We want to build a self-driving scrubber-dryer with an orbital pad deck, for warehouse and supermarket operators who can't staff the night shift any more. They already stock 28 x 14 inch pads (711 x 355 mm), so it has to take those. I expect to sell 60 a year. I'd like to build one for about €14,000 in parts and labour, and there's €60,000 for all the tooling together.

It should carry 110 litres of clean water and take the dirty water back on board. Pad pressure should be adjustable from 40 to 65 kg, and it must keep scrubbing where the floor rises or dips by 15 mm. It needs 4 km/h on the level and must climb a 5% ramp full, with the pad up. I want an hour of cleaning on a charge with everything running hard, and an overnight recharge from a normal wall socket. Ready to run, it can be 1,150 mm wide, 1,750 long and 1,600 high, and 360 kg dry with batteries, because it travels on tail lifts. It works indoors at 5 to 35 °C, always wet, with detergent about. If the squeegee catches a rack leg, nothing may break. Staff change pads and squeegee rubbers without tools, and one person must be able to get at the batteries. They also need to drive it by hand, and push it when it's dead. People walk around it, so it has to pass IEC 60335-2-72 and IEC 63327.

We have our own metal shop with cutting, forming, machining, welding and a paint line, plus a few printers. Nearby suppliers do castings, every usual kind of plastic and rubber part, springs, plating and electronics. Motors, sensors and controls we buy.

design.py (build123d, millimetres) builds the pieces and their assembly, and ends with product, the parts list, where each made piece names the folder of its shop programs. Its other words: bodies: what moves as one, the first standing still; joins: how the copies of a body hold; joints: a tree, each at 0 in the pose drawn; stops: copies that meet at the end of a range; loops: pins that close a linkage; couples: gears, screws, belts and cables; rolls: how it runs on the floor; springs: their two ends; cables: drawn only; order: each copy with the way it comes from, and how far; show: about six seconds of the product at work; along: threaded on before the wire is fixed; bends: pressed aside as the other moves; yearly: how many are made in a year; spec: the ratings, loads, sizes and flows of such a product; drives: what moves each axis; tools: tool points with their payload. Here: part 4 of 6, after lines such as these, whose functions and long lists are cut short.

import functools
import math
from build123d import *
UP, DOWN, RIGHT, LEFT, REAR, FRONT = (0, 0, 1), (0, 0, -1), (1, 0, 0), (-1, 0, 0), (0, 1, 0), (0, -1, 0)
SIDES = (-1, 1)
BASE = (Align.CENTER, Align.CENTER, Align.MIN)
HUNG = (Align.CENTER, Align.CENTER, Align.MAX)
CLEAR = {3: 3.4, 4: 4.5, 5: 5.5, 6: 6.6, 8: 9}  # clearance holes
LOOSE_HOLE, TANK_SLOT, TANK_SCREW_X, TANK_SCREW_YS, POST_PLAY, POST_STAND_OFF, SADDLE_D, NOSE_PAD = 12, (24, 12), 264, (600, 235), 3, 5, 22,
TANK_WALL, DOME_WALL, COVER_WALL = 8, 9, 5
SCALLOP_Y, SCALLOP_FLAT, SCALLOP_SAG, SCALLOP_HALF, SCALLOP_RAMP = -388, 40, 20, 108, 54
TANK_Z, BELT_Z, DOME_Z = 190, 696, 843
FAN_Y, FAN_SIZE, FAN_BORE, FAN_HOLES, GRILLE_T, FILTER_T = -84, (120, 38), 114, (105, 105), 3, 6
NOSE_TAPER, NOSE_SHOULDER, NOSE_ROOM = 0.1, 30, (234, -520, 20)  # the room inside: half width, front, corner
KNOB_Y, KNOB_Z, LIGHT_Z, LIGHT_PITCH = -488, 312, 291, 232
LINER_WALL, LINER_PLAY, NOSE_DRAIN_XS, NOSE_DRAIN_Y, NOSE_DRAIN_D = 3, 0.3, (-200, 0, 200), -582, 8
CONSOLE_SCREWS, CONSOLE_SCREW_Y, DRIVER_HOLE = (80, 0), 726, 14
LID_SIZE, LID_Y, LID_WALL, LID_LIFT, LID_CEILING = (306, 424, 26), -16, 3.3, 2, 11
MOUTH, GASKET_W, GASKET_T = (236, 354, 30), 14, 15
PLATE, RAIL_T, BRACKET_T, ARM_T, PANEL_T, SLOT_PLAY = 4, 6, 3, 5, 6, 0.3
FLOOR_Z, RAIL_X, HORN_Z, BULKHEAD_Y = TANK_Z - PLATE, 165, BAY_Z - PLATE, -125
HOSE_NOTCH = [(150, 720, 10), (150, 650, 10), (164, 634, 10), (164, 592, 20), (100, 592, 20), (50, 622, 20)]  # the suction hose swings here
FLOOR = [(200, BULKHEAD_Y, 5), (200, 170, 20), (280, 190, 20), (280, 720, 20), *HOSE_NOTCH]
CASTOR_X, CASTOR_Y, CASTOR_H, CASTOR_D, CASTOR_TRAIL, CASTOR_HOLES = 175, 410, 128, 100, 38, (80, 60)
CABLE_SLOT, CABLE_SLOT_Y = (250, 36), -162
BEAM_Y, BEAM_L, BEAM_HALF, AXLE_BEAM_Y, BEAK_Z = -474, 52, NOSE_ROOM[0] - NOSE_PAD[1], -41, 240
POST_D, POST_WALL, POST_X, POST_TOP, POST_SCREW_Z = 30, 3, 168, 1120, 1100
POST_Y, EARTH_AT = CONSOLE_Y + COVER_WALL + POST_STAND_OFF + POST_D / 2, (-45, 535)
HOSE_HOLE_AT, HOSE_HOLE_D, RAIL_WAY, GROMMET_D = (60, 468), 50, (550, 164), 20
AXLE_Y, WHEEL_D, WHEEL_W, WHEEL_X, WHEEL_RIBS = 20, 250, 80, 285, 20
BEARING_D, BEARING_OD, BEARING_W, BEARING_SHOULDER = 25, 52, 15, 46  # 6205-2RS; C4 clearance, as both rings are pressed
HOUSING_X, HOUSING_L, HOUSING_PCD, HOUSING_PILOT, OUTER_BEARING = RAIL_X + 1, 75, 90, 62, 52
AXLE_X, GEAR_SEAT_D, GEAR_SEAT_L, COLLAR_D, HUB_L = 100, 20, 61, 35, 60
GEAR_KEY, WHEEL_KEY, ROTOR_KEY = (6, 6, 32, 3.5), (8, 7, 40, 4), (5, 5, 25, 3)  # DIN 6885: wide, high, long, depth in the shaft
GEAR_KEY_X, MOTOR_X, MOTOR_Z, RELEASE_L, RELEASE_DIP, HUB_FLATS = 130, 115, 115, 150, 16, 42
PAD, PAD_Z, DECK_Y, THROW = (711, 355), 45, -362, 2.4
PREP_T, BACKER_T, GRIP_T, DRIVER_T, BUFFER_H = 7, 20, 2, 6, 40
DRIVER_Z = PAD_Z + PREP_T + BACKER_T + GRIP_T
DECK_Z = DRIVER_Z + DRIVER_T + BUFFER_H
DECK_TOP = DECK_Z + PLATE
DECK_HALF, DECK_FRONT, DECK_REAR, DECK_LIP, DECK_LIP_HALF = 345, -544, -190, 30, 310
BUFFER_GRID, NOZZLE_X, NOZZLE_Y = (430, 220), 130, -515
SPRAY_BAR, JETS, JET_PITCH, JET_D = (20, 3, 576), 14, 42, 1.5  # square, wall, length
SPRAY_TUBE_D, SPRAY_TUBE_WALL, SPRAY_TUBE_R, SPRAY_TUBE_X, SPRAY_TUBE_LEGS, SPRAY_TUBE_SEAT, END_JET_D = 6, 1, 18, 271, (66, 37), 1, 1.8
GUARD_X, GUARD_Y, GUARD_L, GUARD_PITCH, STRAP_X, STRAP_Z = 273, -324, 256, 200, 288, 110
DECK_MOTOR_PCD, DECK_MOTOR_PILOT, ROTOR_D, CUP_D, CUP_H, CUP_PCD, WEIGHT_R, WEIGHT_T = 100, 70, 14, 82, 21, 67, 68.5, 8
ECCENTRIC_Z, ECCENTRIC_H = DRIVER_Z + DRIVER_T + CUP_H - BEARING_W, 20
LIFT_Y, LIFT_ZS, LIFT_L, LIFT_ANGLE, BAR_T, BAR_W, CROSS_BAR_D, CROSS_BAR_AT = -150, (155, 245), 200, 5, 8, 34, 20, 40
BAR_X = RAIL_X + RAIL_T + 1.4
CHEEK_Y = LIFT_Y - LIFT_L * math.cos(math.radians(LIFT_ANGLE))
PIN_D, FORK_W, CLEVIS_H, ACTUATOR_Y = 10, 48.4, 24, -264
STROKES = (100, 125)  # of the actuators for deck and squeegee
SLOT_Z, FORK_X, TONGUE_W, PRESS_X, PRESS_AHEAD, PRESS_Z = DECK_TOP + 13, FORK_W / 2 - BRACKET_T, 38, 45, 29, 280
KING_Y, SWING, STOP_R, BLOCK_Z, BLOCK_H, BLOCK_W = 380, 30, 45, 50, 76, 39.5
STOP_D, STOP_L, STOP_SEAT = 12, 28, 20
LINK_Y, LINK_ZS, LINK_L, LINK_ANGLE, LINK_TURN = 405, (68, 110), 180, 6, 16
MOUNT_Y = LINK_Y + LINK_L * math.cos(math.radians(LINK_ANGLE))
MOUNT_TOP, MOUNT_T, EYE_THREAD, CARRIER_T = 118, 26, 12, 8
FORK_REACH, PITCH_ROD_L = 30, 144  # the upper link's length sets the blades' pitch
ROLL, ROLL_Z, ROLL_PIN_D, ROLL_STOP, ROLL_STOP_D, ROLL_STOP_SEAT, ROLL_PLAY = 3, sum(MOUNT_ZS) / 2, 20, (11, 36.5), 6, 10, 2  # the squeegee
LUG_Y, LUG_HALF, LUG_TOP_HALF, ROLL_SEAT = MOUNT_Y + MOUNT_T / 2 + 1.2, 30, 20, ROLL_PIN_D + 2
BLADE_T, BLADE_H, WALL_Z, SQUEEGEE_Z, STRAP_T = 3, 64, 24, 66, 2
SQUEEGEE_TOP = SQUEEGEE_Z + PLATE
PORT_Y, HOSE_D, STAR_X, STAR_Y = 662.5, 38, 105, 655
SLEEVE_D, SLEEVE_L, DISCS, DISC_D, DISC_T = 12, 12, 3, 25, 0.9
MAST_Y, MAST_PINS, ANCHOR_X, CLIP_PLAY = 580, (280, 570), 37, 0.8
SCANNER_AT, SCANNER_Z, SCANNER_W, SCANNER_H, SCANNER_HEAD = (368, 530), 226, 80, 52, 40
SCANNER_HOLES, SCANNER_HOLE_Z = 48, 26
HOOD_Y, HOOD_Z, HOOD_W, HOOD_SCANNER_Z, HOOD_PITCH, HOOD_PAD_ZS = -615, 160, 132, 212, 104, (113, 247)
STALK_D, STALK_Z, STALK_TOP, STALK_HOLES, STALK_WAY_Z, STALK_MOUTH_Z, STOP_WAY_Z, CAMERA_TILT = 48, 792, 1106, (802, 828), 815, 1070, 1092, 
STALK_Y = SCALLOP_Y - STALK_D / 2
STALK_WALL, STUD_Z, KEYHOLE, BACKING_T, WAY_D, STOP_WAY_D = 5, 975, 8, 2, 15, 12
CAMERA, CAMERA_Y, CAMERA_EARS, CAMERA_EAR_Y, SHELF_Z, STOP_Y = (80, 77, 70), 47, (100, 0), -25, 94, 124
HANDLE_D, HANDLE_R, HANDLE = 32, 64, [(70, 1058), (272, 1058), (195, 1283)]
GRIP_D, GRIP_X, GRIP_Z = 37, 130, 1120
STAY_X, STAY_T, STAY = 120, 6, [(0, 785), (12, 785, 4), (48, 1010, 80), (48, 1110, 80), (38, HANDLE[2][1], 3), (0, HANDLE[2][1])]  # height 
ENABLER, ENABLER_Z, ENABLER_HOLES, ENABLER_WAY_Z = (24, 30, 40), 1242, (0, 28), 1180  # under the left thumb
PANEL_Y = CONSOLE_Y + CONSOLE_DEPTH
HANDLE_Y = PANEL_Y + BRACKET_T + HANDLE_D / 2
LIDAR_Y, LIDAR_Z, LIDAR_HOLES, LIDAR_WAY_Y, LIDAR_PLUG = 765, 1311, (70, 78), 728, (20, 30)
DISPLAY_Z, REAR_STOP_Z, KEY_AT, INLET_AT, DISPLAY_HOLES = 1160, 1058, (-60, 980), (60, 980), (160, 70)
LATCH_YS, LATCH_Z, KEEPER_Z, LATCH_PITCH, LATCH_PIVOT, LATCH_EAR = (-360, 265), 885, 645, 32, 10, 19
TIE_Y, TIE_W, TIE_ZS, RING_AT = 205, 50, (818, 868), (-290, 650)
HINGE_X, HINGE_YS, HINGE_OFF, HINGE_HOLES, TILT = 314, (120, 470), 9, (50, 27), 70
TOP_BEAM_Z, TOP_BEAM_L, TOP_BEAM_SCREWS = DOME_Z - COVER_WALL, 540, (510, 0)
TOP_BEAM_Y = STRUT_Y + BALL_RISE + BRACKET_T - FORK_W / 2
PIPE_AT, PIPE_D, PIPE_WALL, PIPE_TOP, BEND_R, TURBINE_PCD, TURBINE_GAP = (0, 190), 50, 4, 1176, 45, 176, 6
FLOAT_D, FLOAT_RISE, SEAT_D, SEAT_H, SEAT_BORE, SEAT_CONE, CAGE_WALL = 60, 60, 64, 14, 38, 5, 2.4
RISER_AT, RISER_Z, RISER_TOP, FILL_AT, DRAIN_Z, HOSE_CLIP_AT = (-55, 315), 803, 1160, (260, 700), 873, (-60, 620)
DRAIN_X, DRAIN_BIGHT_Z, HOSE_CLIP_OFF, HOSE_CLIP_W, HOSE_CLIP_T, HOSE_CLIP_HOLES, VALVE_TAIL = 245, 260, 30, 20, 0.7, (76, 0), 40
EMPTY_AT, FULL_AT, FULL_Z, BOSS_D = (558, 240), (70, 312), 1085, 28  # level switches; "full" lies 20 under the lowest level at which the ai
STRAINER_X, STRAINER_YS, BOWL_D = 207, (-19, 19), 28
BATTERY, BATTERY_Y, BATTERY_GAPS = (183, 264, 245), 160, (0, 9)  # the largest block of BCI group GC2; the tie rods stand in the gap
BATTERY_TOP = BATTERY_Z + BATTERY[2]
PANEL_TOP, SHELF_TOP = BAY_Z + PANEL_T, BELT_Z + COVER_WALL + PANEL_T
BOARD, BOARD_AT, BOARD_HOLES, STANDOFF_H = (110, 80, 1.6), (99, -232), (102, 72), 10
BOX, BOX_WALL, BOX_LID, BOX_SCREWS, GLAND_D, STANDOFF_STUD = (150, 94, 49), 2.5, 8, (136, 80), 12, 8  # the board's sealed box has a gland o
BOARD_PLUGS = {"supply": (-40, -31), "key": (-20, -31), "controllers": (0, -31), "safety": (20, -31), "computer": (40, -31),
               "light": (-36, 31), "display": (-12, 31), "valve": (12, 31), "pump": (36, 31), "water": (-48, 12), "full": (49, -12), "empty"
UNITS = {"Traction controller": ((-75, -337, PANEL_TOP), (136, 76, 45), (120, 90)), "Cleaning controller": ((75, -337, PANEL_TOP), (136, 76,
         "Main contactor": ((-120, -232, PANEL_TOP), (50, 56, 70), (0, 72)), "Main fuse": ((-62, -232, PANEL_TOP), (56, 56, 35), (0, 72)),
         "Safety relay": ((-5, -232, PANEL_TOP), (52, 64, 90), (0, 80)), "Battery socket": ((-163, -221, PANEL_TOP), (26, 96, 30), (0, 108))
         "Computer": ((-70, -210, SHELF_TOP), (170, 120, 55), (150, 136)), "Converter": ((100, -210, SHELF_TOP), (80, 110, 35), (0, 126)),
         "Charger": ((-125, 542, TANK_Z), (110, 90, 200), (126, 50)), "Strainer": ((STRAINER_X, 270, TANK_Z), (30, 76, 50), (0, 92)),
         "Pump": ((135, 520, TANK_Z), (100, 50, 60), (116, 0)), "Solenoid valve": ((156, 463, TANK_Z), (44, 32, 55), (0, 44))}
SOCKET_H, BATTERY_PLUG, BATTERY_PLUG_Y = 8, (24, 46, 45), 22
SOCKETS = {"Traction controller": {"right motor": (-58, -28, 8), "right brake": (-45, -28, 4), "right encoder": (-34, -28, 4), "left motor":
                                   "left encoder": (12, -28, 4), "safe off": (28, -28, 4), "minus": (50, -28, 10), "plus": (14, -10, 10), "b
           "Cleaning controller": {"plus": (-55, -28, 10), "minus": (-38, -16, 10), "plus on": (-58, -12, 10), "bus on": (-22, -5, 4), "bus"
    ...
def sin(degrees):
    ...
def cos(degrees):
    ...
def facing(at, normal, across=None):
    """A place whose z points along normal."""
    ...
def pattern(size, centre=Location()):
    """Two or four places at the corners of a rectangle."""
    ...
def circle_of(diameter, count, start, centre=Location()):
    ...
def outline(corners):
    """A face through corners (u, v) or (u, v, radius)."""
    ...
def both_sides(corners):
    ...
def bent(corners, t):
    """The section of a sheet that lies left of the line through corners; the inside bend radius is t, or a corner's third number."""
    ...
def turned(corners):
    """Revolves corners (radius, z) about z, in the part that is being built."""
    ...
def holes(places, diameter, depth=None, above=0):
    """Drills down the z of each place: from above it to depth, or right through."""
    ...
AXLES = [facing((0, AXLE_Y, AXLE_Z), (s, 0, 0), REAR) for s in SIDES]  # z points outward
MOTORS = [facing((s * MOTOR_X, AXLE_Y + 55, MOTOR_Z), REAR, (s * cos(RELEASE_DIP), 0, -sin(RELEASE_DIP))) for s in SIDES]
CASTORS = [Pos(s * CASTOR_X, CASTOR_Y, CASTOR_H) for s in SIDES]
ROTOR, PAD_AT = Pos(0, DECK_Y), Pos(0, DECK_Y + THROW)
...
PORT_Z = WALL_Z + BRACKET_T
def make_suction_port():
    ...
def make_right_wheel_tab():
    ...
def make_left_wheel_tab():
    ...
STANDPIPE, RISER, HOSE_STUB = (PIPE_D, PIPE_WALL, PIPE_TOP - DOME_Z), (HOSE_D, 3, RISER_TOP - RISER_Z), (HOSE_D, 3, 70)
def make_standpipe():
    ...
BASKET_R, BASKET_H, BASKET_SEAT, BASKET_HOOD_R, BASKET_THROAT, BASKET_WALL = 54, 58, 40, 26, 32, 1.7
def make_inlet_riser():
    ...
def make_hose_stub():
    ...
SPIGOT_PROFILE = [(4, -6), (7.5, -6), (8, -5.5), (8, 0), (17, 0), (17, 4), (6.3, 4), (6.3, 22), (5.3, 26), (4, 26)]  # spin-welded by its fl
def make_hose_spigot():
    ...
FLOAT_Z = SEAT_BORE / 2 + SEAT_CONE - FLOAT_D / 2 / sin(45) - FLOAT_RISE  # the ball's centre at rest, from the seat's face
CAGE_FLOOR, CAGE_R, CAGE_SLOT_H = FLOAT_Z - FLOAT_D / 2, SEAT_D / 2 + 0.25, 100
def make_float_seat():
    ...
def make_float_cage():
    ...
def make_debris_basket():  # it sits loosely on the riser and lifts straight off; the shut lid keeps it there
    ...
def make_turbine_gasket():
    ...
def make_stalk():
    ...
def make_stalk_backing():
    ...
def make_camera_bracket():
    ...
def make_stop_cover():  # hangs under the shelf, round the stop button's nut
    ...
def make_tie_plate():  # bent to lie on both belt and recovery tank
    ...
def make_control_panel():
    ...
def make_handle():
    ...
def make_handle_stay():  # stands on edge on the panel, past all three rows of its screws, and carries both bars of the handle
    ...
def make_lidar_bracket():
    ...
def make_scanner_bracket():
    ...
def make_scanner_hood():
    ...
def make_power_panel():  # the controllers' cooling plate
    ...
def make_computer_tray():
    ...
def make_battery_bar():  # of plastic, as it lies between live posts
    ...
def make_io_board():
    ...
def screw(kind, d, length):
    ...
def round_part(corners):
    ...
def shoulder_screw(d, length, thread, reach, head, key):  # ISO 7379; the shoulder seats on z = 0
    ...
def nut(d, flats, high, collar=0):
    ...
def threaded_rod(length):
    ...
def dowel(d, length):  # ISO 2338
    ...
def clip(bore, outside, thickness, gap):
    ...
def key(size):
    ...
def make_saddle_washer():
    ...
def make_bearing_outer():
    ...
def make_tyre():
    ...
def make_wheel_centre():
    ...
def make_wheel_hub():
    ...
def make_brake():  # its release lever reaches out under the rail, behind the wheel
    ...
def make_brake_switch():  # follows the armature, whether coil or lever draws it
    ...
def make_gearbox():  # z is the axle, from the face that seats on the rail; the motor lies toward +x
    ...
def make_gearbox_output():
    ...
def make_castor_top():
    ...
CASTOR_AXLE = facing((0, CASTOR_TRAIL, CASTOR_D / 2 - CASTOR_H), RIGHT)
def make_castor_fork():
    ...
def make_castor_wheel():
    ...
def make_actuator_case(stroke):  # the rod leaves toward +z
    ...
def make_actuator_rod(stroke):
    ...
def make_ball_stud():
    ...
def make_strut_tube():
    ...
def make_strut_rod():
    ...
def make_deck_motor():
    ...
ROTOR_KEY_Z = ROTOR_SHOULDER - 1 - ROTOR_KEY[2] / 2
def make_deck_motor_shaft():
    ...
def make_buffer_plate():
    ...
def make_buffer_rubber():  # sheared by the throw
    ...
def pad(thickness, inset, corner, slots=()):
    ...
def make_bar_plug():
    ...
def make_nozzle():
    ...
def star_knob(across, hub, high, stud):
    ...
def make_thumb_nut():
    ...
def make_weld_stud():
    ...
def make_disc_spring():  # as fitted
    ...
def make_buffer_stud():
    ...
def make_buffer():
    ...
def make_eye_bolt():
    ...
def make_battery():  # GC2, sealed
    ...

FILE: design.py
def unit_on_feet(name, fins=0, barbs=()):
    _, (x, y, high), feet = UNITS[name]
    with BuildPart() as unit:
        Box(x, y, high, align=BASE)
        fillet(unit.edges().filter_by(Axis.Z), 5)
        Box(max(x, feet[0] + 12), max(y, feet[1] + 12), 4, align=BASE)
        holes(pattern(feet), CLEAR[4])
        if fins:
            with Locations((0, y / 4, high)):
                with GridLocations(x / (fins + 1), 0, fins, 1):
                    Box(4, y / 2 - 6, 10, mode=Mode.SUBTRACT)
        for k, place in enumerate(barbs):
            add(place * tube(8 if k and len(barbs) > 2 else 12, 1.5, 20))
        for u, v, d in SOCKETS.get(name, {}).values():
            add(Pos(u, v, high) * keyed_socket(d))
    return unit.part


@functools.cache
def keyed_socket(d):
    with BuildPart() as part:
        Cylinder(d / 2 + 2, SOCKET_H, align=BASE)
        chamfer(part.edges().group_by(Axis.Z)[-1], 1)
        Box(d / 2 + 3, 2, SOCKET_H - 2, align=(Align.MIN, Align.CENTER, Align.MIN))
    return part.part


def make_battery_plug():
    with BuildPart() as part:
        Box(*BATTERY_PLUG, align=BASE)
        with Locations((0, 0, BATTERY_PLUG[2])):  # grip
            Box(BATTERY_PLUG[0], BATTERY_PLUG[1] + 8, 8, align=HUNG)
        fillet(part.edges().filter_by(Axis.Z), 3)
    return part.part


def make_board_box():  # the board's standoffs clamp its floor to the panel, and shut their holes
    with BuildPart() as box:
        for inset, mode in ((0, Mode.ADD), (BOX_WALL, Mode.SUBTRACT)):
            with BuildSketch(Plane.XY.offset(inset)):
                RectangleRounded(BOX[0] - 2 * inset, BOX[1] - 2 * inset, 7 - inset)
            extrude(amount=BOX[2] - inset, mode=mode)
        with Locations(*pattern(BOX_SCREWS)):
            Cylinder(5.5, BOX[2], align=BASE)
        holes(pattern(BOX_SCREWS, Pos(0, 0, BOX[2])), 4, 12)
        holes(pattern(BOARD_HOLES), CLEAR[3])
    return box.part


def make_box_lid():  # its gasket lies in a groove
    glands = [Pos(spot) for spot in BOARD_PLUGS.values()]
    with BuildPart() as lid:
        with BuildSketch():
            RectangleRounded(*BOX[:2], 7)
        extrude(amount=-BOX_LID)
        with BuildSketch(Plane.XY.offset(-BOX_LID)):
            RectangleRounded(70, 40, 5)
        extrude(amount=BOX_LID - BOX_WALL, mode=Mode.SUBTRACT)
        holes(glands, GLAND_D)
        holes(pattern(BOX_SCREWS), CLEAR[4])
    return lid.part


def make_cable_gland():
    with BuildPart() as gland:
        add(nut(5, 15, 4))
        turned([(2.5, -BOX_LID), (GLAND_D / 2, -BOX_LID), (GLAND_D / 2, 8), (7, 8), (7, 20, 3), (2.5, 20)])
    return gland.part


def make_fan():  # its inlet lies on z = 0; the outlet's struts carry a finger guard
    side, depth = FAN_SIZE
    with BuildPart() as fan:
        with BuildSketch():
            RectangleRounded(side, side, 7)
            Circle(FAN_BORE / 2, mode=Mode.SUBTRACT)
        extrude(amount=-depth)
        with BuildSketch(Plane.XY.offset(-depth)):
            for radius in (51, 43, 35):
                Circle(radius)
                Circle(radius - 1.5, mode=Mode.SUBTRACT)
            for angle in (45, -45):
                Rectangle(FAN_BORE + 2, 4, rotation=angle)
        extrude(amount=2)
        turned([(0, -depth), (26, -depth), (26, -4, 4), (0, -4)])
        with Locations((0, 0, -depth / 2)):
            with PolarLocations(39, 7):
                Box(30, 28, 1.5, rotation=(45, 0, 0))
        holes(pattern(FAN_HOLES), 4.3)
    return fan.part


def make_fan_grille():
    side = FAN_SIZE[0]
    with BuildPart() as grille:
        with BuildSketch():
            RectangleRounded(side + 2, side + 2, 7)
        extrude(amount=GRILLE_T)
        Cylinder(side / 2, FILTER_T + 2, align=BASE)
        Cylinder(side / 2 - 1.5, FILTER_T, align=BASE, mode=Mode.SUBTRACT)
        with BuildSketch():
            with GridLocations(0, 9, 1, 12):
                Rectangle(side, 7)
            Circle(FAN_BORE / 2 - 1, mode=Mode.INTERSECT)
            Rectangle(3, side, mode=Mode.SUBTRACT)
        extrude(amount=FILTER_T + 2, mode=Mode.SUBTRACT)
        holes(pattern(FAN_HOLES), CLEAR[5])
    return grille.part


def make_strainer():
    bowl, tap = STRAINER_YS
    with BuildPart() as strainer:
        add(unit_on_feet("Strainer", barbs=BARBS["Strainer"]))
        with Locations((0, bowl)):
            Cylinder(BOWL_D / 2, 55, align=HUNG)
        with Locations((0, tap)):
            Cylinder(6, 20, align=HUNG)
        with Locations((0, tap, -20)):
            Box(6, BOWL_D - 2, 16, align=HUNG)
    return strainer.part


ELBOW_REACH, ELBOW_BARB = round(OUTLET.position.X - STRAINER_X), 30
OUTLET_BARB = facing((0, 0, ELBOW_REACH), REAR)


def make_outlet_elbow():
    with BuildPart() as elbow:
        turned([(0, -6), *SPIGOT_PROFILE[1:6], (8, 4), (8, ELBOW_REACH + 8), (0, ELBOW_REACH + 8)])
        with Locations(OUTLET_BARB):
            Cylinder(6.3, ELBOW_BARB, align=BASE)
        holes([Pos(0, 0, ELBOW_REACH + 5)], 9, 40)
        holes([OUTLET_BARB * Pos(0, 0, ELBOW_BARB)], 8, ELBOW_BARB)
    return elbow.part


BOSS_T, SWITCH_H = 5, 28


def make_weld_boss():
    return round_part([(9, -8), (BOSS_D / 2, -8), (BOSS_D / 2, 0), (20, 0), (20, BOSS_T), (9, BOSS_T)])


def level_switch(reach):
    with BuildPart() as switch:
        add(Pos(0, 0, BOSS_T) * nut(10, 24, 10))
        turned([(0, -reach), (7.5, -reach, 3), (7.5, -8), (9, -8), (9, BOSS_T + 1), (6, BOSS_T + 1), (6, SWITCH_H), (0, SWITCH_H)])
    return switch.part


def make_return_bend():
    with BuildPart() as bend:
        with BuildSketch():
            Circle(PIPE_D / 2)
            Circle(PIPE_D / 2 - PIPE_WALL, mode=Mode.SUBTRACT)
        revolve(axis=Axis((0, -BEND_R, 0), RIGHT), revolution_arc=180)
    return bend.part


def make_float():
    with BuildPart() as ball:
        Sphere(FLOAT_D / 2)
    return ball.part


def make_notch_edging():
    with BuildPart() as edging:
        for z, high, inward in ((-2, 2, 4), (0, PLATE, 0), (PLATE, 2, 4)):
            with BuildSketch(Plane.XY.offset(z)):
                plate = outline(both_sides(FLOOR))
                add(offset(plate, 2, mode=Mode.PRIVATE))
                add(offset(plate, -inward, mode=Mode.PRIVATE) if inward else plate, mode=Mode.SUBTRACT)
                with Locations((0, HOSE_NOTCH[-1][1])):
                    Rectangle(280, 90, mode=Mode.INTERSECT)
            extrude(amount=high)
    return edging.part


def make_grip():
    (low_x, low_z), (high_x, high_z) = HANDLE[1:]
    with BuildPart() as grip:
        with BuildLine() as path:
            FilletPolyline((GRIP_X, 0, high_z), (high_x, 0, high_z), (low_x + (high_x - low_x) * (GRIP_Z - low_z) / (high_z - low_z), 0, GRIP_Z), radius=HANDLE_R)
        with BuildSketch(Plane((GRIP_X, 0, high_z), z_dir=RIGHT)):
            Circle(GRIP_D / 2)
            Circle(HANDLE_D / 2, mode=Mode.SUBTRACT)
        sweep(path=path.wire())
    return grip.part


def make_turbine():  # the inlet's face is z = 0
    with BuildPart() as turbine:
        turned([(0, -12), (20, -12), (20, 0), (72.5, 0, 8), (72.5, -78, 8), (48, -78), (48, -100), (44, -100), (44, -172, 10), (0, -172)])
        for lug in circle_of(TURBINE_PCD, 3, -30):
            with Locations(lug * Pos(0, 0, TURBINE_GAP)):
                Cylinder(9, 15, align=HUNG)
        for angle in (-30, 90, 210):
            with Locations(Rot(0, 0, angle) * Pos(TURBINE_PCD / 2 - 12, 0, -6)):
                Box(24, 16, 6)
        holes(circle_of(TURBINE_PCD, 3, -30), CLEAR[6])
        with Locations(facing((0, -60, -56), FRONT)):  # exhaust with its silencer
            Cylinder(19, 60, align=BASE)
    return turbine.part


def grommet(hole, thickness):
    """A rubber edge for a hole in plate that lies on z = 0; it is pushed in from above."""
    with BuildPart() as edge:
        for z, high, more in ((thickness, 2, 2.5), (0, thickness, 0), (-2, 2, 0.7)):
            with BuildSketch(Plane.XY.offset(z)):
                add(hole)
                if more:
                    offset(amount=more)
                add(offset(hole, -2.5, mode=Mode.PRIVATE), mode=Mode.SUBTRACT)
            extrude(amount=high)
    return edge.part


def saddle_grommet(hole, z, way):  # it lies to the stalk's curve
    with BuildPart() as edge:
        for across, wall, lip in ((STALK_D + 3, 3, 2), (STALK_D - 2, STALK_WALL + 0.5, 0.6)):  # flange outside, lip inside
            with BuildPart():
                add(Pos(0, 0, -20) * tube(across, wall, 40))
                with BuildSketch(Plane(facing((0, 0, 0), way))):
                    Circle(hole / 2 + lip)
                    Circle(hole / 2 - 2, mode=Mode.SUBTRACT)
                extrude(amount=STALK_D, mode=Mode.INTERSECT)
        add(Pos(0, 0, STALK_Z - z) * make_stalk(), mode=Mode.SUBTRACT)
    return edge.part


def make_way_sleeve():
    length = BACKING_T + COVER_WALL + STALK_WALL + 3
    return round_part([(6, -length), (WAY_D / 2 - 0.5, -length), (WAY_D / 2 + 0.2, 1 - length), (WAY_D / 2 + 0.2, 0), (8.2, 0), (8.2, 1.5), (6, 1.5)])


def make_stalk_plug():  # with a drain hole
    seat = STALK_D / 2 - STALK_WALL + 0.5
    return round_part([(2, -8), (STALK_D / 2, -8, 7), (STALK_D / 2, 0), (seat, 0), (seat, 5), (seat - 1, 6), (2, 6)])


def make_fill_neck():
    return round_part([(21, -8), (25, -8), (25, 0), (31, 0), (31, 4), (26, 4), (26, 22), (21, 22)])


def make_fill_cap():
    return round_part([(26, 6), (31, 6), (31, 26, 3), (0, 26), (0, 22), (26, 22)])


def make_drain_valve():  # on the free end of 1.2 m of hose: it is unclipped, and opened over a sink or gully
    r, shoulder = HOSE_D / 2, HOSE_CLIP_W / 2
    with BuildPart() as valve:
        turned([(r - 3, -VALVE_TAIL), (r, -VALVE_TAIL), (r, shoulder), (26, shoulder), (26, shoulder + 60), (r, shoulder + 60), (r, shoulder + 100), (r - 3, shoulder + 100)])
        with Locations((0, 32, shoulder + 30)):  # handle
            Box(60, 16, 12)
    return valve.part


def make_hose_clip():  # spring jaws, spot-welded on a saddle
    foot, ridge = HOSE_CLIP_HOLES[0] / 2, HOSE_CLIP_OFF - HOSE_D / 2 - HOSE_CLIP_T
    with BuildPart() as part:
        with BuildSketch(Plane.XZ):
            add(bent([(-foot - 8, 0), (10 - foot, 0), (-10, ridge), (10, ridge), (foot - 10, 0), (foot + 8, 0)], HOSE_CLIP_T))
        extrude(amount=HOSE_CLIP_W / 2, both=True)
        add(facing((0, HOSE_CLIP_W / 2, HOSE_CLIP_OFF), FRONT) * clip(HOSE_D - 0.4, HOSE_D - 0.4 + 2 * HOSE_CLIP_T, HOSE_CLIP_W, HOSE_D - 8))
        holes(pattern(HOSE_CLIP_HOLES), CLEAR[6])
    return part.part


def make_hose_ring():
    with BuildPart() as part:
        with Locations((-20, 0, 1)):
            Box(56, 16, 2)
        with Locations(facing((-48, -8, -12), REAR)):
            add(tube(28, 2, 16))
        holes([Location()], CLEAR[5])
    return part.part


def hinge_leaf(way, knuckles):
    with BuildPart() as leaf:
        with Locations((0, way * 22, -HINGE_OFF)):
            Box(80, 32, BRACKET_T, align=BASE)
        for x, width in knuckles:
            with Locations((x, 0, 0)):
                Cylinder(5.5, width, rotation=(0, 90, 0))
            with Locations((x, way * 4, -5)):
                Box(width, 6, 8)
        if way < 0:
            Cylinder(3, 80, rotation=(0, 90, 0))
        else:
            Cylinder(3.05, 80, rotation=(0, 90, 0), mode=Mode.SUBTRACT)
        holes(pattern((HINGE_HOLES[0], 0), Pos(0, way * HINGE_HOLES[1])), CLEAR[6])
    return leaf.part


def make_seat_leaf():  # the open lid leans on its two posts
    front, lean = -2 / sin(LID_OPEN), -14 * cos(LID_OPEN) / sin(LID_OPEN)
    with BuildPart() as leaf:
        with Locations((0, 13, -LID_TOP - 4)):
            Box(80, 30, 2, align=BASE)
        for s in SIDES:
            with BuildSketch(Plane.YZ.offset(s * 30)):
                add(outline([(-2, -LID_TOP - 4), (8, -LID_TOP - 4), (8, 14), (front + lean, 14), (front, 0)]))
            extrude(amount=9.8, both=True)
        Cylinder(1.5, 60, rotation=(0, 90, 0))
        holes(pattern((LID_HINGE_PITCH, 0), Pos(0, SEAT_LEAF_Y)), CLEAR[5])
    return leaf.part


def make_lid_leaf():
    with BuildPart() as leaf:
        with Locations((0, -19, -3)):
            Box(80, 28, 2)
        with Locations((0, -3, -3)):
            Box(40, 6, 2)
        Cylinder(4, 40, rotation=(0, 90, 0))
        Cylinder(1.55, 40, rotation=(0, 90, 0), mode=Mode.SUBTRACT)
        holes(pattern((LID_HINGE_PITCH, 0), Pos(0, LID_LEAF_Y)), CLEAR[5])
    return leaf.part


def latch_plate():
    Box(LATCH_PITCH + 12, 26, 2, align=BASE)
    holes(pattern((LATCH_PITCH, 0)), CLEAR[5])


def make_latch_base():
    with BuildPart() as base:
        latch_plate()
        with Locations(*((s * 9.2, 0, 0) for s in SIDES)):
            Box(2, 22, LATCH_EAR + 6, align=BASE)
        with Locations((0, 0, LATCH_EAR)):
            Cylinder(2.5, 20, rotation=(0, 90, 0))
    return base.part


def make_latch_strap():  # hangs from its pivot
    reach = LATCH_Z - KEEPER_Z
    with BuildPart() as strap:
        with BuildSketch(Plane.YZ):
            add(outline([(7, -7, 6), (7, 7, 6), (-22, 11, 12), (-42, 6, 12), (-62, 12, 12), (-88, 5, 20), (-125, 10, 8), (-135, -5), (-60, -5)]))
        extrude(amount=8, both=True)
        with Locations((0, -reach / 2 - 80, 0)):
            Cylinder(4, reach - 90, rotation=(90, 0, 0))
        with Locations((0, -reach - 13.5, 0)):  # knob, drawn up against the keeper
            Cylinder(7.5, 24, rotation=(90, 0, 0))
        Cylinder(2.55, 20, rotation=(0, 90, 0), mode=Mode.SUBTRACT)
    return strap.part


def make_latch_keeper():
    with BuildPart() as keeper:
        latch_plate()
        with Locations(*((s * 7.2, 3, 0) for s in SIDES)):
            Box(6, 10, 19, align=BASE)
    return keeper.part


def make_sonar():
    with BuildPart() as sonar:
        turned([(0, -24), (12, -24), (12, 0), (22.5, 0), (22.5, 3), (12, 3), (11, 5), (8, 5), (8, 4), (0, 4)])
        holes(pattern((0, 35)), 3.2)
        holes([Pos(0, 0, 4), *circle_of(10, 6, 30, Pos(0, 0, 4))], 3, 1)  # grille
    return sonar.part


def make_scanner_body():  # hung upside down; its back looks toward +y
    with BuildPart() as body:
        Box(SCANNER_W, SCANNER_W, SCANNER_H, align=HUNG)
        fillet(body.edges().filter_by(Axis.Z), 6)
        holes(pattern((SCANNER_HOLES, 0), facing((0, SCANNER_W / 2, -SCANNER_HOLE_Z), REAR)), 5, 10)
        holes([facing((s * SCANNER_W / 2, 0, -SCANNER_HOLE_Z), (s, 0, 0)) for s in SIDES], 5, 10)
    return body.part


def make_camera_case():
    with BuildPart() as case:
        with Locations((0, 3.5)):
            Box(CAMERA[0], CAMERA[1] - 7, CAMERA[2], align=BASE)
        fillet(case.edges().filter_by(Axis.Y), 4)
        with BuildSketch():  # ears
            with Locations((0, CAMERA_EAR_Y + 2)):
                RectangleRounded(CAMERA_EARS[0] + 14, 16, 4)
        extrude(amount=PLATE)
        holes(pattern(CAMERA_EARS, Pos(0, CAMERA_EAR_Y)), CLEAR[5])
    return case.part


def make_camera_face():
    with BuildPart() as face:
        with Locations((0, 3.5 - CAMERA[1] / 2)):
            Box(CAMERA[0], 7, CAMERA[2], align=BASE)
        fillet(face.edges().filter_by(Axis.Y), 4)
        front = facing((8, -CAMERA[1] / 2, 24), FRONT)
        holes(pattern((26, 18), front), 6, 1)  # lamps
        holes([front * Pos(0, 26)], 18, 1.5)  # lens
    return face.part


def make_lidar_base():
    with BuildPart() as base:
        with BuildSketch():
            RectangleRounded(106, 106, 22)
        extrude(amount=16)
        holes(pattern(LIDAR_HOLES, facing((0, 0, 0), DOWN)), 5, 12)
    return base.part


def make_lidar_housing():
    with BuildPart() as housing:
        with BuildSketch(Plane.XY.offset(16)):
            RectangleRounded(106, 106, 22)
        extrude(amount=30)
        chamfer(housing.edges().group_by(Axis.Z)[-1], 8)
        turned([(0, 46), (43, 46), (42, 56), (20, 56), (20, 110), (41, 110), (41, 113), (30, 117), (0, 117)])
    return housing.part


def make_lidar_plug():
    across, length = LIDAR_PLUG
    return round_part([(0, -length), (across / 2, -length, 4), (across / 2, 0), (0, 0)])


def make_light_bar():
    with BuildPart() as light:
        with BuildSketch():
            RectangleRounded(LIGHT_PITCH + 22, 32, 12)
        extrude(amount=5)
        with BuildSketch(Plane.XY.offset(5)):
            RectangleRounded(LIGHT_PITCH - 18, 24, 6)
        extrude(amount=7, taper=15)
        with Locations((0, 0, 9)):
            with GridLocations(17, 0, 12, 1):
                Sphere(5)
        holes(pattern((LIGHT_PITCH, 0)), CLEAR[5])
    return light.part


def make_display():
    with BuildPart() as display:
        Box(DISPLAY_HOLES[0] + 24, DISPLAY_HOLES[1] + 44, 22, align=BASE)
        fillet(display.edges().filter_by(Axis.Z), 8)
        with Locations((0, 0, 22)):
            Box(154, 88, 2, mode=Mode.SUBTRACT)
        holes(pattern(DISPLAY_HOLES, facing((0, 0, 0), DOWN)), 4, 10)
    return display.part


def make_switch_body():  # for a panel hole of 22.3
    return round_part([(0, -46), (9.5, -46), (9.5, -14), (11, -14), (11, 0), (14.75, 0), (14.75, 12), (9, 16), (0, 16)])


def make_key_barrel():
    with BuildPart() as barrel:
        with Locations((0, 0, 16)):
            Cylinder(7, 3, align=BASE)
            Box(2, 20, 28, align=BASE)
    return barrel.part


def make_enabling_switch():
    with BuildPart() as switch:
        Box(*ENABLER)
        fillet(switch.edges().filter_by(Axis.X), 4)
        with BuildSketch(Plane(facing((0, ENABLER[1] / 2, 0), REAR))):  # rubber boot
            RectangleRounded(ENABLER[0] - 6, ENABLER[2] - 10, 5)
        extrude(amount=14, taper=8)
        holes(pattern(ENABLER_HOLES, facing((0, 0, 0), LEFT)), CLEAR[4])
    return switch.part


PIPE = Pos(*PIPE_AT, 0)
SPRAY = Pos(0, NOZZLE_Y, DECK_Z - SPRAY_BAR[0] / 2)
SHAFT = ROTOR * Rot(0, 0, 90)  # its key looks toward the throw
BUFFERS = pattern(BUFFER_GRID, Pos(0, DECK_Y, DECK_Z - BUFFER_H))
SCANNER_PLUGS = [SCANNERS[0] * facing((0, SCANNER_W / 2, 14 - SCANNER_HOLE_Z), REAR), *(facing((s * (SCANNER_AT[0] - SCANNER_W / 2), RAIL_WAY[0], 184), (-s, 0, 0)) for s in SIDES), *SCANNERS[1:]]  # the last two are capped
CAMERA_PLUGS = [CAMERA_AT * facing((-CAMERA[0] / 2, y, 34), LEFT) for y in (-4, 18)]
SPOT = {name: Vector(unit[0]) for name, unit in UNITS.items()}
BATTERY_PLUG_AT = Pos(SPOT["Battery socket"] + (0, BATTERY_PLUG_Y, UNITS["Battery socket"][1][2]))
BARBS = {"Strainer": [Pos(0, y, 50) for y in STRAINER_YS[::-1]], "Pump": [Pos(36, 0, 60), Pos(-36, 0, 60)],
         "Solenoid valve": [Pos(12, 0, 55), facing((-22, -8, 40), LEFT), facing((-22, 8, 40), LEFT)]}

if __name__ == "__main__":
    rail, cheek, guard, bar, cross = make_side_rail(), make_deck_cheek(), make_deck_guard(), make_lift_bar(), make_cross_bar()
    inner, outer = tube(33.6, 4.3, BEARING_W), make_bearing_outer()
    roller, plate, switch = make_roller(), make_buffer_plate(), make_switch_body()
    bearings = [*(axle * Pos(0, 0, HOUSING_X + z) for axle in AXLES for z in (0, OUTER_BEARING)), PAD_AT * Pos(0, 0, ECCENTRIC_Z)]

    def at_each(spots, piece):
        return [spot * piece for spot in spots]

    assembly = Compound(children=[
        Location() * make_solution_tank(),  # Solution tank-1
        Location() * make_belt(),  # Belt-1
        Location() * make_recovery_tank(),  # Recovery tank-1
        Location() * make_nose_cover(),  # Nose cover-1
        Location() * make_console(),  # Console-1
        LID * make_lid(),  # Lid-1
        LID * Pos(0, 0, LID_CEILING - GASKET_T) * make_lid_gasket(),  # Lid gasket-1
        Pos(0, 0, FLOOR_Z) * make_floor_plate(),  # Floor plate-1
        Pos(-RAIL_X - RAIL_T) * rail,  # Side rail-1
        Pos(RAIL_X) * rail,  # Side rail-2
        *at_each([facing((s * RAIL_X, *RAIL_WAY), (s, 0, 0)) for s in SIDES], grommet(Circle(GROMMET_D / 2), RAIL_T)),  # Rail grommet
        *at_each(HOSE_HOLES, grommet(Circle(HOSE_HOLE_D / 2), PLATE)),  # Floor grommet
        Pos(0, CABLE_SLOT_Y, HORN_Z) * grommet(SlotOverall(*CABLE_SLOT), PLATE + PANEL_T),  # Slot edging-1
        Pos(0, 0, FLOOR_Z) * make_notch_edging(),  # Notch edging-1
        Pos(0, AXLE_BEAM_Y) * make_axle_beam(),  # Axle beam-1
        *at_each(pattern((2 * POST_X, 0), Pos(0, POST_Y, TANK_Z)), make_console_post()),  # Console post
        Pos(0, 0, CASTOR_H) * make_castor_plate(),  # Castor plate-1
        Location() * make_bulkhead(),  # Bulkhead-1
        Location() * make_nose_beam(),  # Nose beam-1
        facing((0, ACTUATOR_Y, HORN_Z), DOWN, REAR) * make_clevis(),  # Clevis-1
        BALL_STUDS[0] * make_strut_lug(),  # Strut lug-1
        Pos(0, MAST_Y, TANK_Z) * make_mast(),  # Mast-1
        Pos(0, LUG_Y + RAIL_T / 2) * make_centring_fork(),  # Centring fork-1
        *at_each(PARKS, make_buffer_post()),  # Buffer post
        *at_each([facing(park.position, DOWN) for park in PARKS], make_buffer_stud()),  # Buffer stud
        *at_each([facing(park.position, DOWN) for park in PARKS], make_buffer()),  # Buffer
        Pos(0, SCANNER_WEB_Y) * make_right_scanner_arm(),  # Right scanner arm-1
        Pos(0, SCANNER_WEB_Y) * make_left_scanner_arm(),  # Left scanner arm-1
        *at_each([a * Pos(0, 0, HOUSING_X) for a in AXLES], make_axle_housing()),  # Axle housing
        *at_each([a * Pos(0, 0, AXLE_X) for a in AXLES], make_axle()),  # Axle
        *at_each(bearings, inner),  # Bearing inner ring
        *at_each(bearings, outer),  # Bearing outer ring
        *at_each([a * Pos(0, 0, HOUSING_X + BEARING_W) for a in AXLES], make_bearing_spacer()),  # Bearing spacer
        *at_each([a * Pos(0, 0, HOUSING_X + HOUSING_L - 7) for a in AXLES], tube(BEARING_OD, (BEARING_OD - COLLAR_D) / 2, 7)),  # Shaft seal
        *at_each([a * Pos(0, 0, HOUSING_X - 1.2) for a in AXLES], clip(CLIP_GROOVE[0], 31, 1.2, 3)),  # Circlip
        *at_each([a * key_seat(GEAR_KEY, GEAR_SEAT_D, GEAR_KEY_X) for a in AXLES], key(GEAR_KEY)),  # Gearbox key
        *at_each([a * key_seat(WHEEL_KEY, BEARING_D, WHEEL_X) for a in AXLES], key(WHEEL_KEY)),  # Wheel key
        *at_each([a * Pos(0, 0, RAIL_X) for a in AXLES], make_gearbox()),  # Gearbox
        *at_each([a * Pos(0, 0, RAIL_X) for a in AXLES], make_gearbox_output()),  # Gearbox output
        *at_each(MOTORS, round_part([(0, 0), (45, 0), (45, 14), (42, 14), (42, 146), (45, 146), (45, 160), (0, 160)])),  # Traction motor
        *at_each(MOTORS, make_brake()),  # Brake
        *at_each(MOTORS, make_brake_switch()),  # Brake switch
        *at_each(MOTORS, round_part([(0, 196), (24, 196), (24, 214, 3), (0, 214)])),  # Encoder
        *at_each([a * Pos(0, 0, WHEEL_X) for a in AXLES], make_tyre()),  # Tyre
        *at_each([a * Pos(0, 0, WHEEL_X) for a in AXLES], make_wheel_centre()),  # Wheel centre
        *at_each([a * Pos(0, 0, WHEEL_X) for a in AXLES], make_wheel_hub()),  # Wheel hub
        *at_each([a * Pos(0, 0, WHEEL_X + HUB_L / 2) for a in AXLES], make_wheel_cap()),  # Wheel cap
        *at_each(CASTORS, make_castor_top()),  # Castor top
        *at_each(CASTORS, make_castor_fork()),  # Castor fork
        *at_each([c * CASTOR_AXLE for c in CASTORS], make_castor_wheel()),  # Castor wheel
        *at_each([lift * Pos(x) for lift in LIFTS for x in (-BAR_X - BAR_T, BAR_X)], bar),  # Lift bar
        *at_each([lift * facing((-CROSS_BAR_L / 2, -CROSS_BAR_AT, 0), RIGHT) for lift in LIFTS], cross),  # Cross bar
        facing((0, ACTUATOR_Y, ACTUATOR_PINS[0]), DOWN, LEFT) * make_actuator_case(STROKES[0]),  # Actuator case-1
        facing((0, MAST_Y, MAST_PINS[1]), DOWN, RIGHT) * make_actuator_case(STROKES[1]),  # Long actuator case-1
        Pos(0, ACTUATOR_Y, ACTUATOR_PINS[1]) * make_actuator_rod(STROKES[0]),  # Actuator rod-1
        Pos(0, MAST_Y, MAST_PINS[0]) * make_actuator_rod(STROKES[1]),  # Long actuator rod-1
        Pos(0, 0, DECK_Z) * make_deck_plate(),  # Deck plate-1
        Pos(-RAIL_X - RAIL_T, CHEEK_Y, DECK_TOP) * cheek,  # Deck cheek-1
        Pos(RAIL_X, CHEEK_Y, DECK_TOP) * cheek,  # Deck cheek-2
        *at_each([Pos(x, ACTUATOR_Y) for x in (-FORK_X - RAIL_T, FORK_X)], make_slot_plate()),  # Slot plate
        *at_each(PRESS_PINS, make_spring_pin()),  # Spring pin
        *at_each([facing(low, tuple(PRESS_WAY), PRESS_WAY.cross(Vector(RIGHT))) for low, _ in PRESS_ENDS], make_deck_spring()),  # Deck spring
        SPRAY * make_spray_bar(),  # Spray bar-1
        *at_each([SPRAY * jet * Pos(0, 0, -SPRAY_TUBE_SEAT) for jet in END_JETS], make_spray_tube()),  # Spray tube
        *at_each([facing((s * SPRAY_BAR[2] / 2, NOZZLE_Y, DECK_Z - SPRAY_BAR[0] / 2), (s, 0, 0)) for s in SIDES], make_bar_plug()),  # Bar plug
        Location((-GUARD_X, GUARD_Y, DECK_TOP), (0, 0, 180)) * guard,  # Deck guard-1
        Pos(GUARD_X, GUARD_Y, DECK_TOP) * guard,  # Deck guard-2
        *at_each([facing((s * STRAP_X, DECK_FRONT, STRAP_Z), FRONT) for s in SIDES], make_pad_strap()),  # Pad strap
        *at_each([p * Pos(0, 0, 0.5) for p in at("deck rollers", "squeegee wheels")], roller),  # Roller
        *at_each(pattern((2 * NOZZLE_X, 0), Pos(0, NOZZLE_Y, DECK_TOP)), make_nozzle()),  # Nozzle

        ROTOR * Pos(0, 0, DECK_TOP) * make_deck_motor(),  # Deck motor-1
        SHAFT * make_deck_motor_shaft(),  # Deck motor shaft-1
        SHAFT * key_seat(ROTOR_KEY, ROTOR_D, ROTOR_KEY_Z) * key(ROTOR_KEY),  # Rotor key-1
        SHAFT * Pos(0, 0, ECCENTRIC_Z + ECCENTRIC_H) * make_counterweight(),  # Counterweight-1
        SHAFT * Pos(THROW, 0, ECCENTRIC_Z) * make_eccentric(),  # Eccentric-1
        ROTOR * Pos(0, 0, ECCENTRIC_Z - 1.5) * tube(25, 9.85, 1.5),  # Eccentric washer-1
        PAD_AT * Pos(0, 0, DRIVER_Z + DRIVER_T) * make_bearing_cup(),  # Bearing cup-1
        PAD_AT * Pos(0, 0, DRIVER_Z) * make_pad_driver(),  # Pad driver-1
        *at_each([b * facing((0, 0, BUFFER_H), DOWN) for b in BUFFERS] + [b * Pos(0, THROW) for b in BUFFERS], plate),  # Isolator plate
        *at_each(BUFFERS, make_buffer_rubber()),  # Isolator
        PAD_AT * Pos(0, 0, DRIVER_Z - GRIP_T) * pad(GRIP_T, 10, 24, WET_SLOTS),  # Hook face-1
        PAD_AT * Pos(0, 0, PAD_Z + PREP_T) * pad(BACKER_T, 2, 6),  # Backer pad-1
        PAD_AT * Pos(0, 0, PAD_Z) * pad(PREP_T, 0, 2),  # Scrub pad-1
        Pos(0, KING_Y, BLOCK_Z) * make_swing_block(),  # Swing block-1
        facing((0, KING_Y, CASTOR_H), DOWN) * shoulder_screw(16, 80, 12, 18, (24, 11), 8),  # King pin-1
        Pos(0, KING_Y - STOP_R, BLOCK_Z + BLOCK_H - STOP_SEAT) * dowel(STOP_D, STOP_L),  # Stop pin-1
        LINKS[0] * make_squeegee_link(),  # Squeegee link-1
        *at_each([LINKS[1], LINKS[1] * Location((0, LINK_L), (0, 0, 180))], make_link_fork()),  # Link fork
        LINKS[1] * facing((0, (LINK_L + PITCH_ROD_L) / 2, 0), REAR) * threaded_rod(PITCH_ROD_L),  # Pitch rod-1
        *at_each(PINS, make_link_pin()),  # Link pin
        *at_each(ANCHORS, make_anchor_pin()),  # Anchor pin
        facing(SPRING_ENDS[0], tuple(SPRING_WAY), SPRING_WAY.cross(Vector(RIGHT))) * make_squeegee_spring(),  # Squeegee spring-1
        Pos(0, MOUNT_Y) * make_squeegee_mount(),  # Squeegee mount-1
        Pos(0, MOUNT_Y, MOUNT_TOP) * make_eye_bolt(),  # Eye bolt-1
        ROLL_DOWEL * Pos(0, 0, -ROLL_STOP_SEAT) * dowel(ROLL_STOP_D, 2 * ROLL_STOP_SEAT),  # Roll stop-1
        ROLL_AXIS * make_roll_pin(),  # Roll pin-1
        ROLL_AXIS * make_roll_lug(),  # Roll lug-1
        ROLL_AXIS * Pos(0, 0, ROLL_GROOVE[1] + 0.05) * clip(ROLL_GROOVE[0], 23.4, 1.2, 2.5),  # Roll clip-1
        Pos(0, 0, SQUEEGEE_TOP) * make_squeegee_carrier(),  # Squeegee carrier-1
        *at_each([sleeve * Pos(0, 0, SLEEVE_L) for sleeve in at("knob sleeves")], star_knob(40, 18, 25, 25)),  # Star knob
        *at_each(places("Knob sleeve"), tube(SLEEVE_D, 1.8, SLEEVE_L)),  # Knob sleeve
        *at_each(places("Disc spring"), make_disc_spring()),  # Disc spring
        Pos(0, 0, SQUEEGEE_Z) * make_squeegee_top(),  # Squeegee top-1
        Location() * make_front_wall(),  # Front wall-1
        Location() * make_rear_wall(),  # Rear wall-1
        Location() * make_front_blade(),  # Front blade-1
        Location() * make_rear_blade(),  # Rear blade-1
        Location() * make_front_strap(),  # Front strap-1
        Location() * make_rear_strap(),  # Rear strap-1
        *at_each(places("Weld stud"), make_weld_stud()),  # Weld stud
        *at_each(places("Thumb nut"), make_thumb_nut()),  # Thumb nut
        Pos(0, 0, WALL_Z) * make_chamber_roof(),  # Chamber roof-1
        *at_each(SEALS, make_end_seal()),  # End seal
        Pos(0, PORT_Y, PORT_Z) * make_suction_port(),  # Suction port-1
        Location() * make_right_wheel_tab(),  # Right wheel tab-1
        Location() * make_left_wheel_tab(),  # Left wheel tab-1
        Pos(0, BATTERY_Y, TANK_Z) * make_battery_tray(),  # Battery tray-1
        Pos(0, BATTERY_Y, TANK_Z) * make_tray_foam(),  # Tray foam-1
        *at_each(BATTERIES, make_battery()),  # Battery
        Pos(0, BATTERY_Y, BATTERY_TOP) * make_battery_bar(),  # Battery bar-1
        Pos(0, 0, PANEL_TOP) * make_power_panel(),  # Power panel-1
        Pos(SPOT["Traction controller"]) * unit_on_feet("Traction controller", 10),  # Traction controller-1
        Pos(SPOT["Cleaning controller"]) * unit_on_feet("Cleaning controller", 10),  # Cleaning controller-1
        Pos(SPOT["Main contactor"]) * unit_on_feet("Main contactor"),  # Main contactor-1
        Pos(SPOT["Main fuse"]) * unit_on_feet("Main fuse"),  # Main fuse-1
        Pos(SPOT["Safety relay"]) * unit_on_feet("Safety relay"),  # Safety relay-1
        Pos(SPOT["Battery socket"]) * unit_on_feet("Battery socket"),  # Battery socket-1
        BATTERY_PLUG_AT * make_battery_plug(),  # Battery plug-1
        Pos(*BOARD_AT, BOARD_Z) * make_io_board(),  # IO board-1
        BOX_AT * make_board_box(),  # Board box-1
        BOX_TOP * make_box_lid(),  # Box lid-1
        *at_each(places("Cable gland"), make_cable_gland()),  # Cable gland
        Pos(SPOT["Charger"]) * unit_on_feet("Charger", 8),  # Charger-1
        Pos(SPOT["Strainer"]) * make_strainer(),  # Strainer-1
        Pos(SPOT["Pump"]) * unit_on_feet("Pump", barbs=BARBS["Pump"]),  # Pump-1
        Pos(SPOT["Solenoid valve"]) * unit_on_feet("Solenoid valve", barbs=BARBS["Solenoid valve"]),  # Solenoid valve-1
        *at_each(SPIGOTS, make_hose_spigot()),  # Hose spigot
        Pos(*FILL_AT, BELT_Z) * make_fill_neck(),  # Fill neck-1
        Pos(*FILL_AT, BELT_Z) * make_fill_cap(),  # Fill cap-1
        DUMP * make_fill_neck(),  # Drain neck-1
        DUMP * make_fill_cap(),  # Drain cap-1
        OUTLET * make_outlet_elbow(),  # Outlet elbow-1
        *at_each(LEVEL_SWITCHES, make_weld_boss()),  # Weld boss
        LEVEL_SWITCHES[0] * level_switch(30),  # Empty switch-1
        LEVEL_SWITCHES[1] * level_switch(FULL_Z - DOME_Z),  # Full switch-1
        DRAIN_VALVE * make_drain_valve(),  # Drain valve-1
        HOSE_CLIP * make_hose_clip(),  # Hose clip-1
        Pos(*RING_AT, BELT_Z) * make_hose_ring(),  # Hose ring-1
        Pos(0, 0, SHELF_TOP) * make_computer_tray(),  # Computer tray-1
        Pos(SPOT["Computer"]) * unit_on_feet("Computer", 14),  # Computer-1
        Pos(SPOT["Converter"]) * unit_on_feet("Converter", 6),  # Converter-1
        *at_each(SONARS, make_sonar()),  # Ultrasonic sensor
        FAN * Pos(0, 0, -COVER_WALL - 0.1) * make_fan(),  # Fan-1
        FAN * make_fan_grille(),  # Fan grille-1
        FAN * round_part([(0, 0), (FAN_SIZE[0] / 2 - 1.5, 0), (FAN_SIZE[0] / 2 - 1.5, FILTER_T), (0, FILTER_T)]),  # Fan filter-1
        Pos(0, STALK_Y, STALK_Z) * make_stalk(),  # Stalk-1
        Pos(0, STALK_Y, STALK_Z) * make_stalk_plug(),  # Stalk plug-1
        Pos(0, STALK_Y, STALK_MOUTH_Z) * saddle_grommet(GROMMET_D, STALK_MOUTH_Z, LEFT),  # Stalk grommet-1
        Pos(0, STALK_Y, STOP_WAY_Z) * saddle_grommet(STOP_WAY_D, STOP_WAY_Z, REAR),  # Stop grommet-1
        facing((0, SCALLOP_Y + COVER_WALL + BACKING_T, STALK_WAY_Z), REAR) * make_way_sleeve(),  # Way sleeve-1
        facing((0, SCALLOP_Y + COVER_WALL, STALK_WAY_Z), REAR, LEFT) * make_stalk_backing(),  # Stalk backing-1
        Pos(0, STALK_Y, STALK_TOP) * make_camera_bracket(),  # Camera bracket-1
        STOPS[0] * Pos(0, 0, -PLATE) * make_stop_cover(),  # Stop cover-1
        CAMERA_AT * make_camera_case(),  # Camera-1
        CAMERA_AT * make_camera_face(),  # Camera face-1
        *at_each(CAMERA_PLUGS, round_part([(0, 0), (7.5, 0), (7.5, 12), (6, 16), (0, 16)])),  # Camera plug
        *at_each(STOPS, switch),  # Stop button body
        *at_each(STOPS, round_part([(0, 16), (7, 16), (7, 20), (15, 20), (15, 37, 4), (0, 37)])),  # Stop button head
        KEY_SWITCH * switch,  # Key switch-1
        KEY_SWITCH * make_key_barrel(),  # Key-1
        MAINS_INLET * switch,  # Mains inlet-1
        *at_each([p * Pos(0, 0, -t - 6) for p, t in zip((*STOPS, KEY_SWITCH, MAINS_INLET), (PLATE, *[BRACKET_T] * 3))], nut(22, 27, 6)),  # Panel nut
        *at_each(TIES, make_tie_plate()),  # Tie plate
        PIPE * Pos(0, 0, DOME_Z) * make_standpipe(),  # Standpipe-1
        *at_each(PILLARS, make_tank_pillar()),  # Tank pillar
        PIPE * Pos(0, 0, PIPE_TOP) * make_return_bend(),  # Return bend-1
        FLOAT_SEAT * make_float_seat(),  # Float seat-1
        FLOAT_SEAT * Pos(0, 0, FLOAT_Z) * make_float(),  # Float-1
        FLOAT_SEAT * make_float_cage(),  # Float cage-1
        FLOAT_SEAT * Pos(0, 0, CAGE_FLOOR - 2) * tube(2 * (CAGE_R + CAGE_WALL + 8), 8.4, CAGE_SLOT_H + 6),  # Vacuum filter-1
        PIPE * Pos(0, 0, DOME_Z - TURBINE_GAP - 2) * make_turbine_gasket(),  # Turbine gasket-1
        PIPE * Pos(0, 0, DOME_Z - TURBINE_GAP) * make_turbine(),  # Turbine-1
        Pos(*RISER_AT, RISER_Z) * make_inlet_riser(),  # Inlet riser-1
        Pos(*RISER_AT, RISER_TOP - BASKET_SEAT) * make_debris_basket(),  # Debris basket-1
        *at_each([DRAIN * Pos(0, 0, -25), VENT * Pos(0, 0, -HOSE_STUB[2])], make_hose_stub()),  # Hose stub
        LID_HINGE * make_seat_leaf(),  # Seat leaf-1
        LID_HINGE * make_lid_leaf(),  # Lid leaf-1
        *at_each(HINGES, hinge_leaf(-1, [(-30, 19.6), (30, 19.6)])),  # Tank leaf
        *at_each(HINGES, hinge_leaf(1, [(0, 40)])),  # Belt leaf
        Pos(0, TOP_BEAM_Y, TOP_BEAM_Z) * make_top_beam(),  # Top beam-1
        facing(STRUT_ENDS[1], tuple(-STRUT_WAY), REAR) * make_strut_tube(),  # Strut tube-1
        facing(STRUT_ENDS[0], tuple(STRUT_WAY), REAR) * make_strut_rod(),  # Strut rod-1
        *at_each(BALL_STUDS, make_ball_stud()),  # Ball stud
        *at_each(LATCH_BASES, make_latch_base()),  # Latch base
        *at_each(LATCH_PINS, make_latch_strap()),  # Latch strap
        *at_each(LATCHES, make_latch_keeper()),  # Latch keeper
        Pos(0, PANEL_Y) * make_control_panel(),  # Control panel-1
        Pos(0, HANDLE_Y) * make_handle(),  # Handle-1
        *at_each(pattern((2 * STAY_X, 0), Pos(0, PANEL_FACE)), make_handle_stay()),  # Handle stay
        ENABLER_AT * make_enabling_switch(),  # Enabling switch-1
        ENABLER_WAY * grommet(Circle(STOP_WAY_D / 2), BRACKET_T),  # Panel grommet-1
        *at_each([Location((0, HANDLE_Y), (0, 0, angle)) for angle in (180, 0)], make_grip()),  # Grip
        *at_each(DRIVER_WAYS, round_part([(0, -7), (DRIVER_HOLE / 2 - 1, -7), (DRIVER_HOLE / 2 + 0.3, -6), (DRIVER_HOLE / 2 + 0.3, 0), (9, 0), (8, 1.5), (0, 1.5)])),  # Blanking plug
        Pos(0, LIDAR_Y, LIDAR_Z) * make_lidar_bracket(),  # Lidar bracket-1
        Pos(0, LIDAR_Y, LIDAR_Z) * make_lidar_base(),  # Lidar base-1
        Pos(0, LIDAR_Y, LIDAR_Z) * make_lidar_housing(),  # Lidar housing-1
        Pos(0, LIDAR_WAY_Y, LIDAR_Z) * make_lidar_plug(),  # Lidar plug-1
        Pos(0, LIDAR_Y, LIDAR_Z) * round_part([(35, 56), (38, 56), (34, 110), (31, 110)]),  # Lidar window-1
        facing((0, PANEL_FACE, DISPLAY_Z), REAR) * make_display(),  # Display-1
        *at_each(SCANNERS, make_scanner_body()),  # Scanner
        *at_each(SCANNERS, round_part([(0, -SCANNER_H), (34, -SCANNER_H), (29, -SCANNER_H - SCANNER_HEAD, 4), (0, -SCANNER_H - SCANNER_HEAD)])),  # Scanner window
        *at_each(SCANNER_PLUGS, keyed_socket(6)),  # Scanner socket
        Pos(0, HOOD_Y) * make_scanner_bracket(),  # Scanner bracket-1
        Pos(0, HOOD_Y, HOOD_Z) * make_scanner_hood(),  # Scanner hood-1
        LIGHT * make_light_bar(),  # Light bar-1
        Location() * make_right_pocket_liner(),  # Right pocket liner-1
        Location() * make_left_pocket_liner(),  # Left pocket liner-1
        *at_each([facing((s * (NOSE_ROOM[0] + COVER_WALL + LINER_WALL), KNOB_Y, KNOB_Z), (s, 0, 0)) for s in SIDES], star_knob(36, 20, 45, 25)),  # Nose knob
        *at_each(places("Nose pad"), tube(NOSE_PAD[0], 7.5, NOSE_PAD[1])),  # Nose pad
        *at_each(places("Saddle washer"), make_saddle_washer()),  # Saddle washer
        *at_each(places("Roller washer"), tube(30, 10.8, 1.5)),  # Roller washer
        *at_each(places("Cap screw M3x6"), screw("Cap", 3, 6)),  # Cap screw M3x6
        *at_each(places("Cap screw M4x8"), screw("Cap", 4, 8)),  # Cap screw M4x8
        *at_each(places("Cap screw M4x10"), screw("Cap", 4, 10)),  # Cap screw M4x10
        *at_each(places("Cap screw M4x30"), screw("Cap", 4, 30)),  # Cap screw M4x30
        *at_each(places("Cap screw M5x12"), screw("Cap", 5, 12)),  # Cap screw M5x12
        *at_each(places("Cap screw M6x25"), screw("Cap", 6, 25)),  # Cap screw M6x25
        *at_each(places("Cap screw M8x12"), screw("Cap", 8, 12)),  # Cap screw M8x12
        *at_each(places("Cap screw M8x16"), screw("Cap", 8, 16)),  # Cap screw M8x16
        *at_each(places("Cap screw M8x20"), screw("Cap", 8, 20)),  # Cap screw M8x20
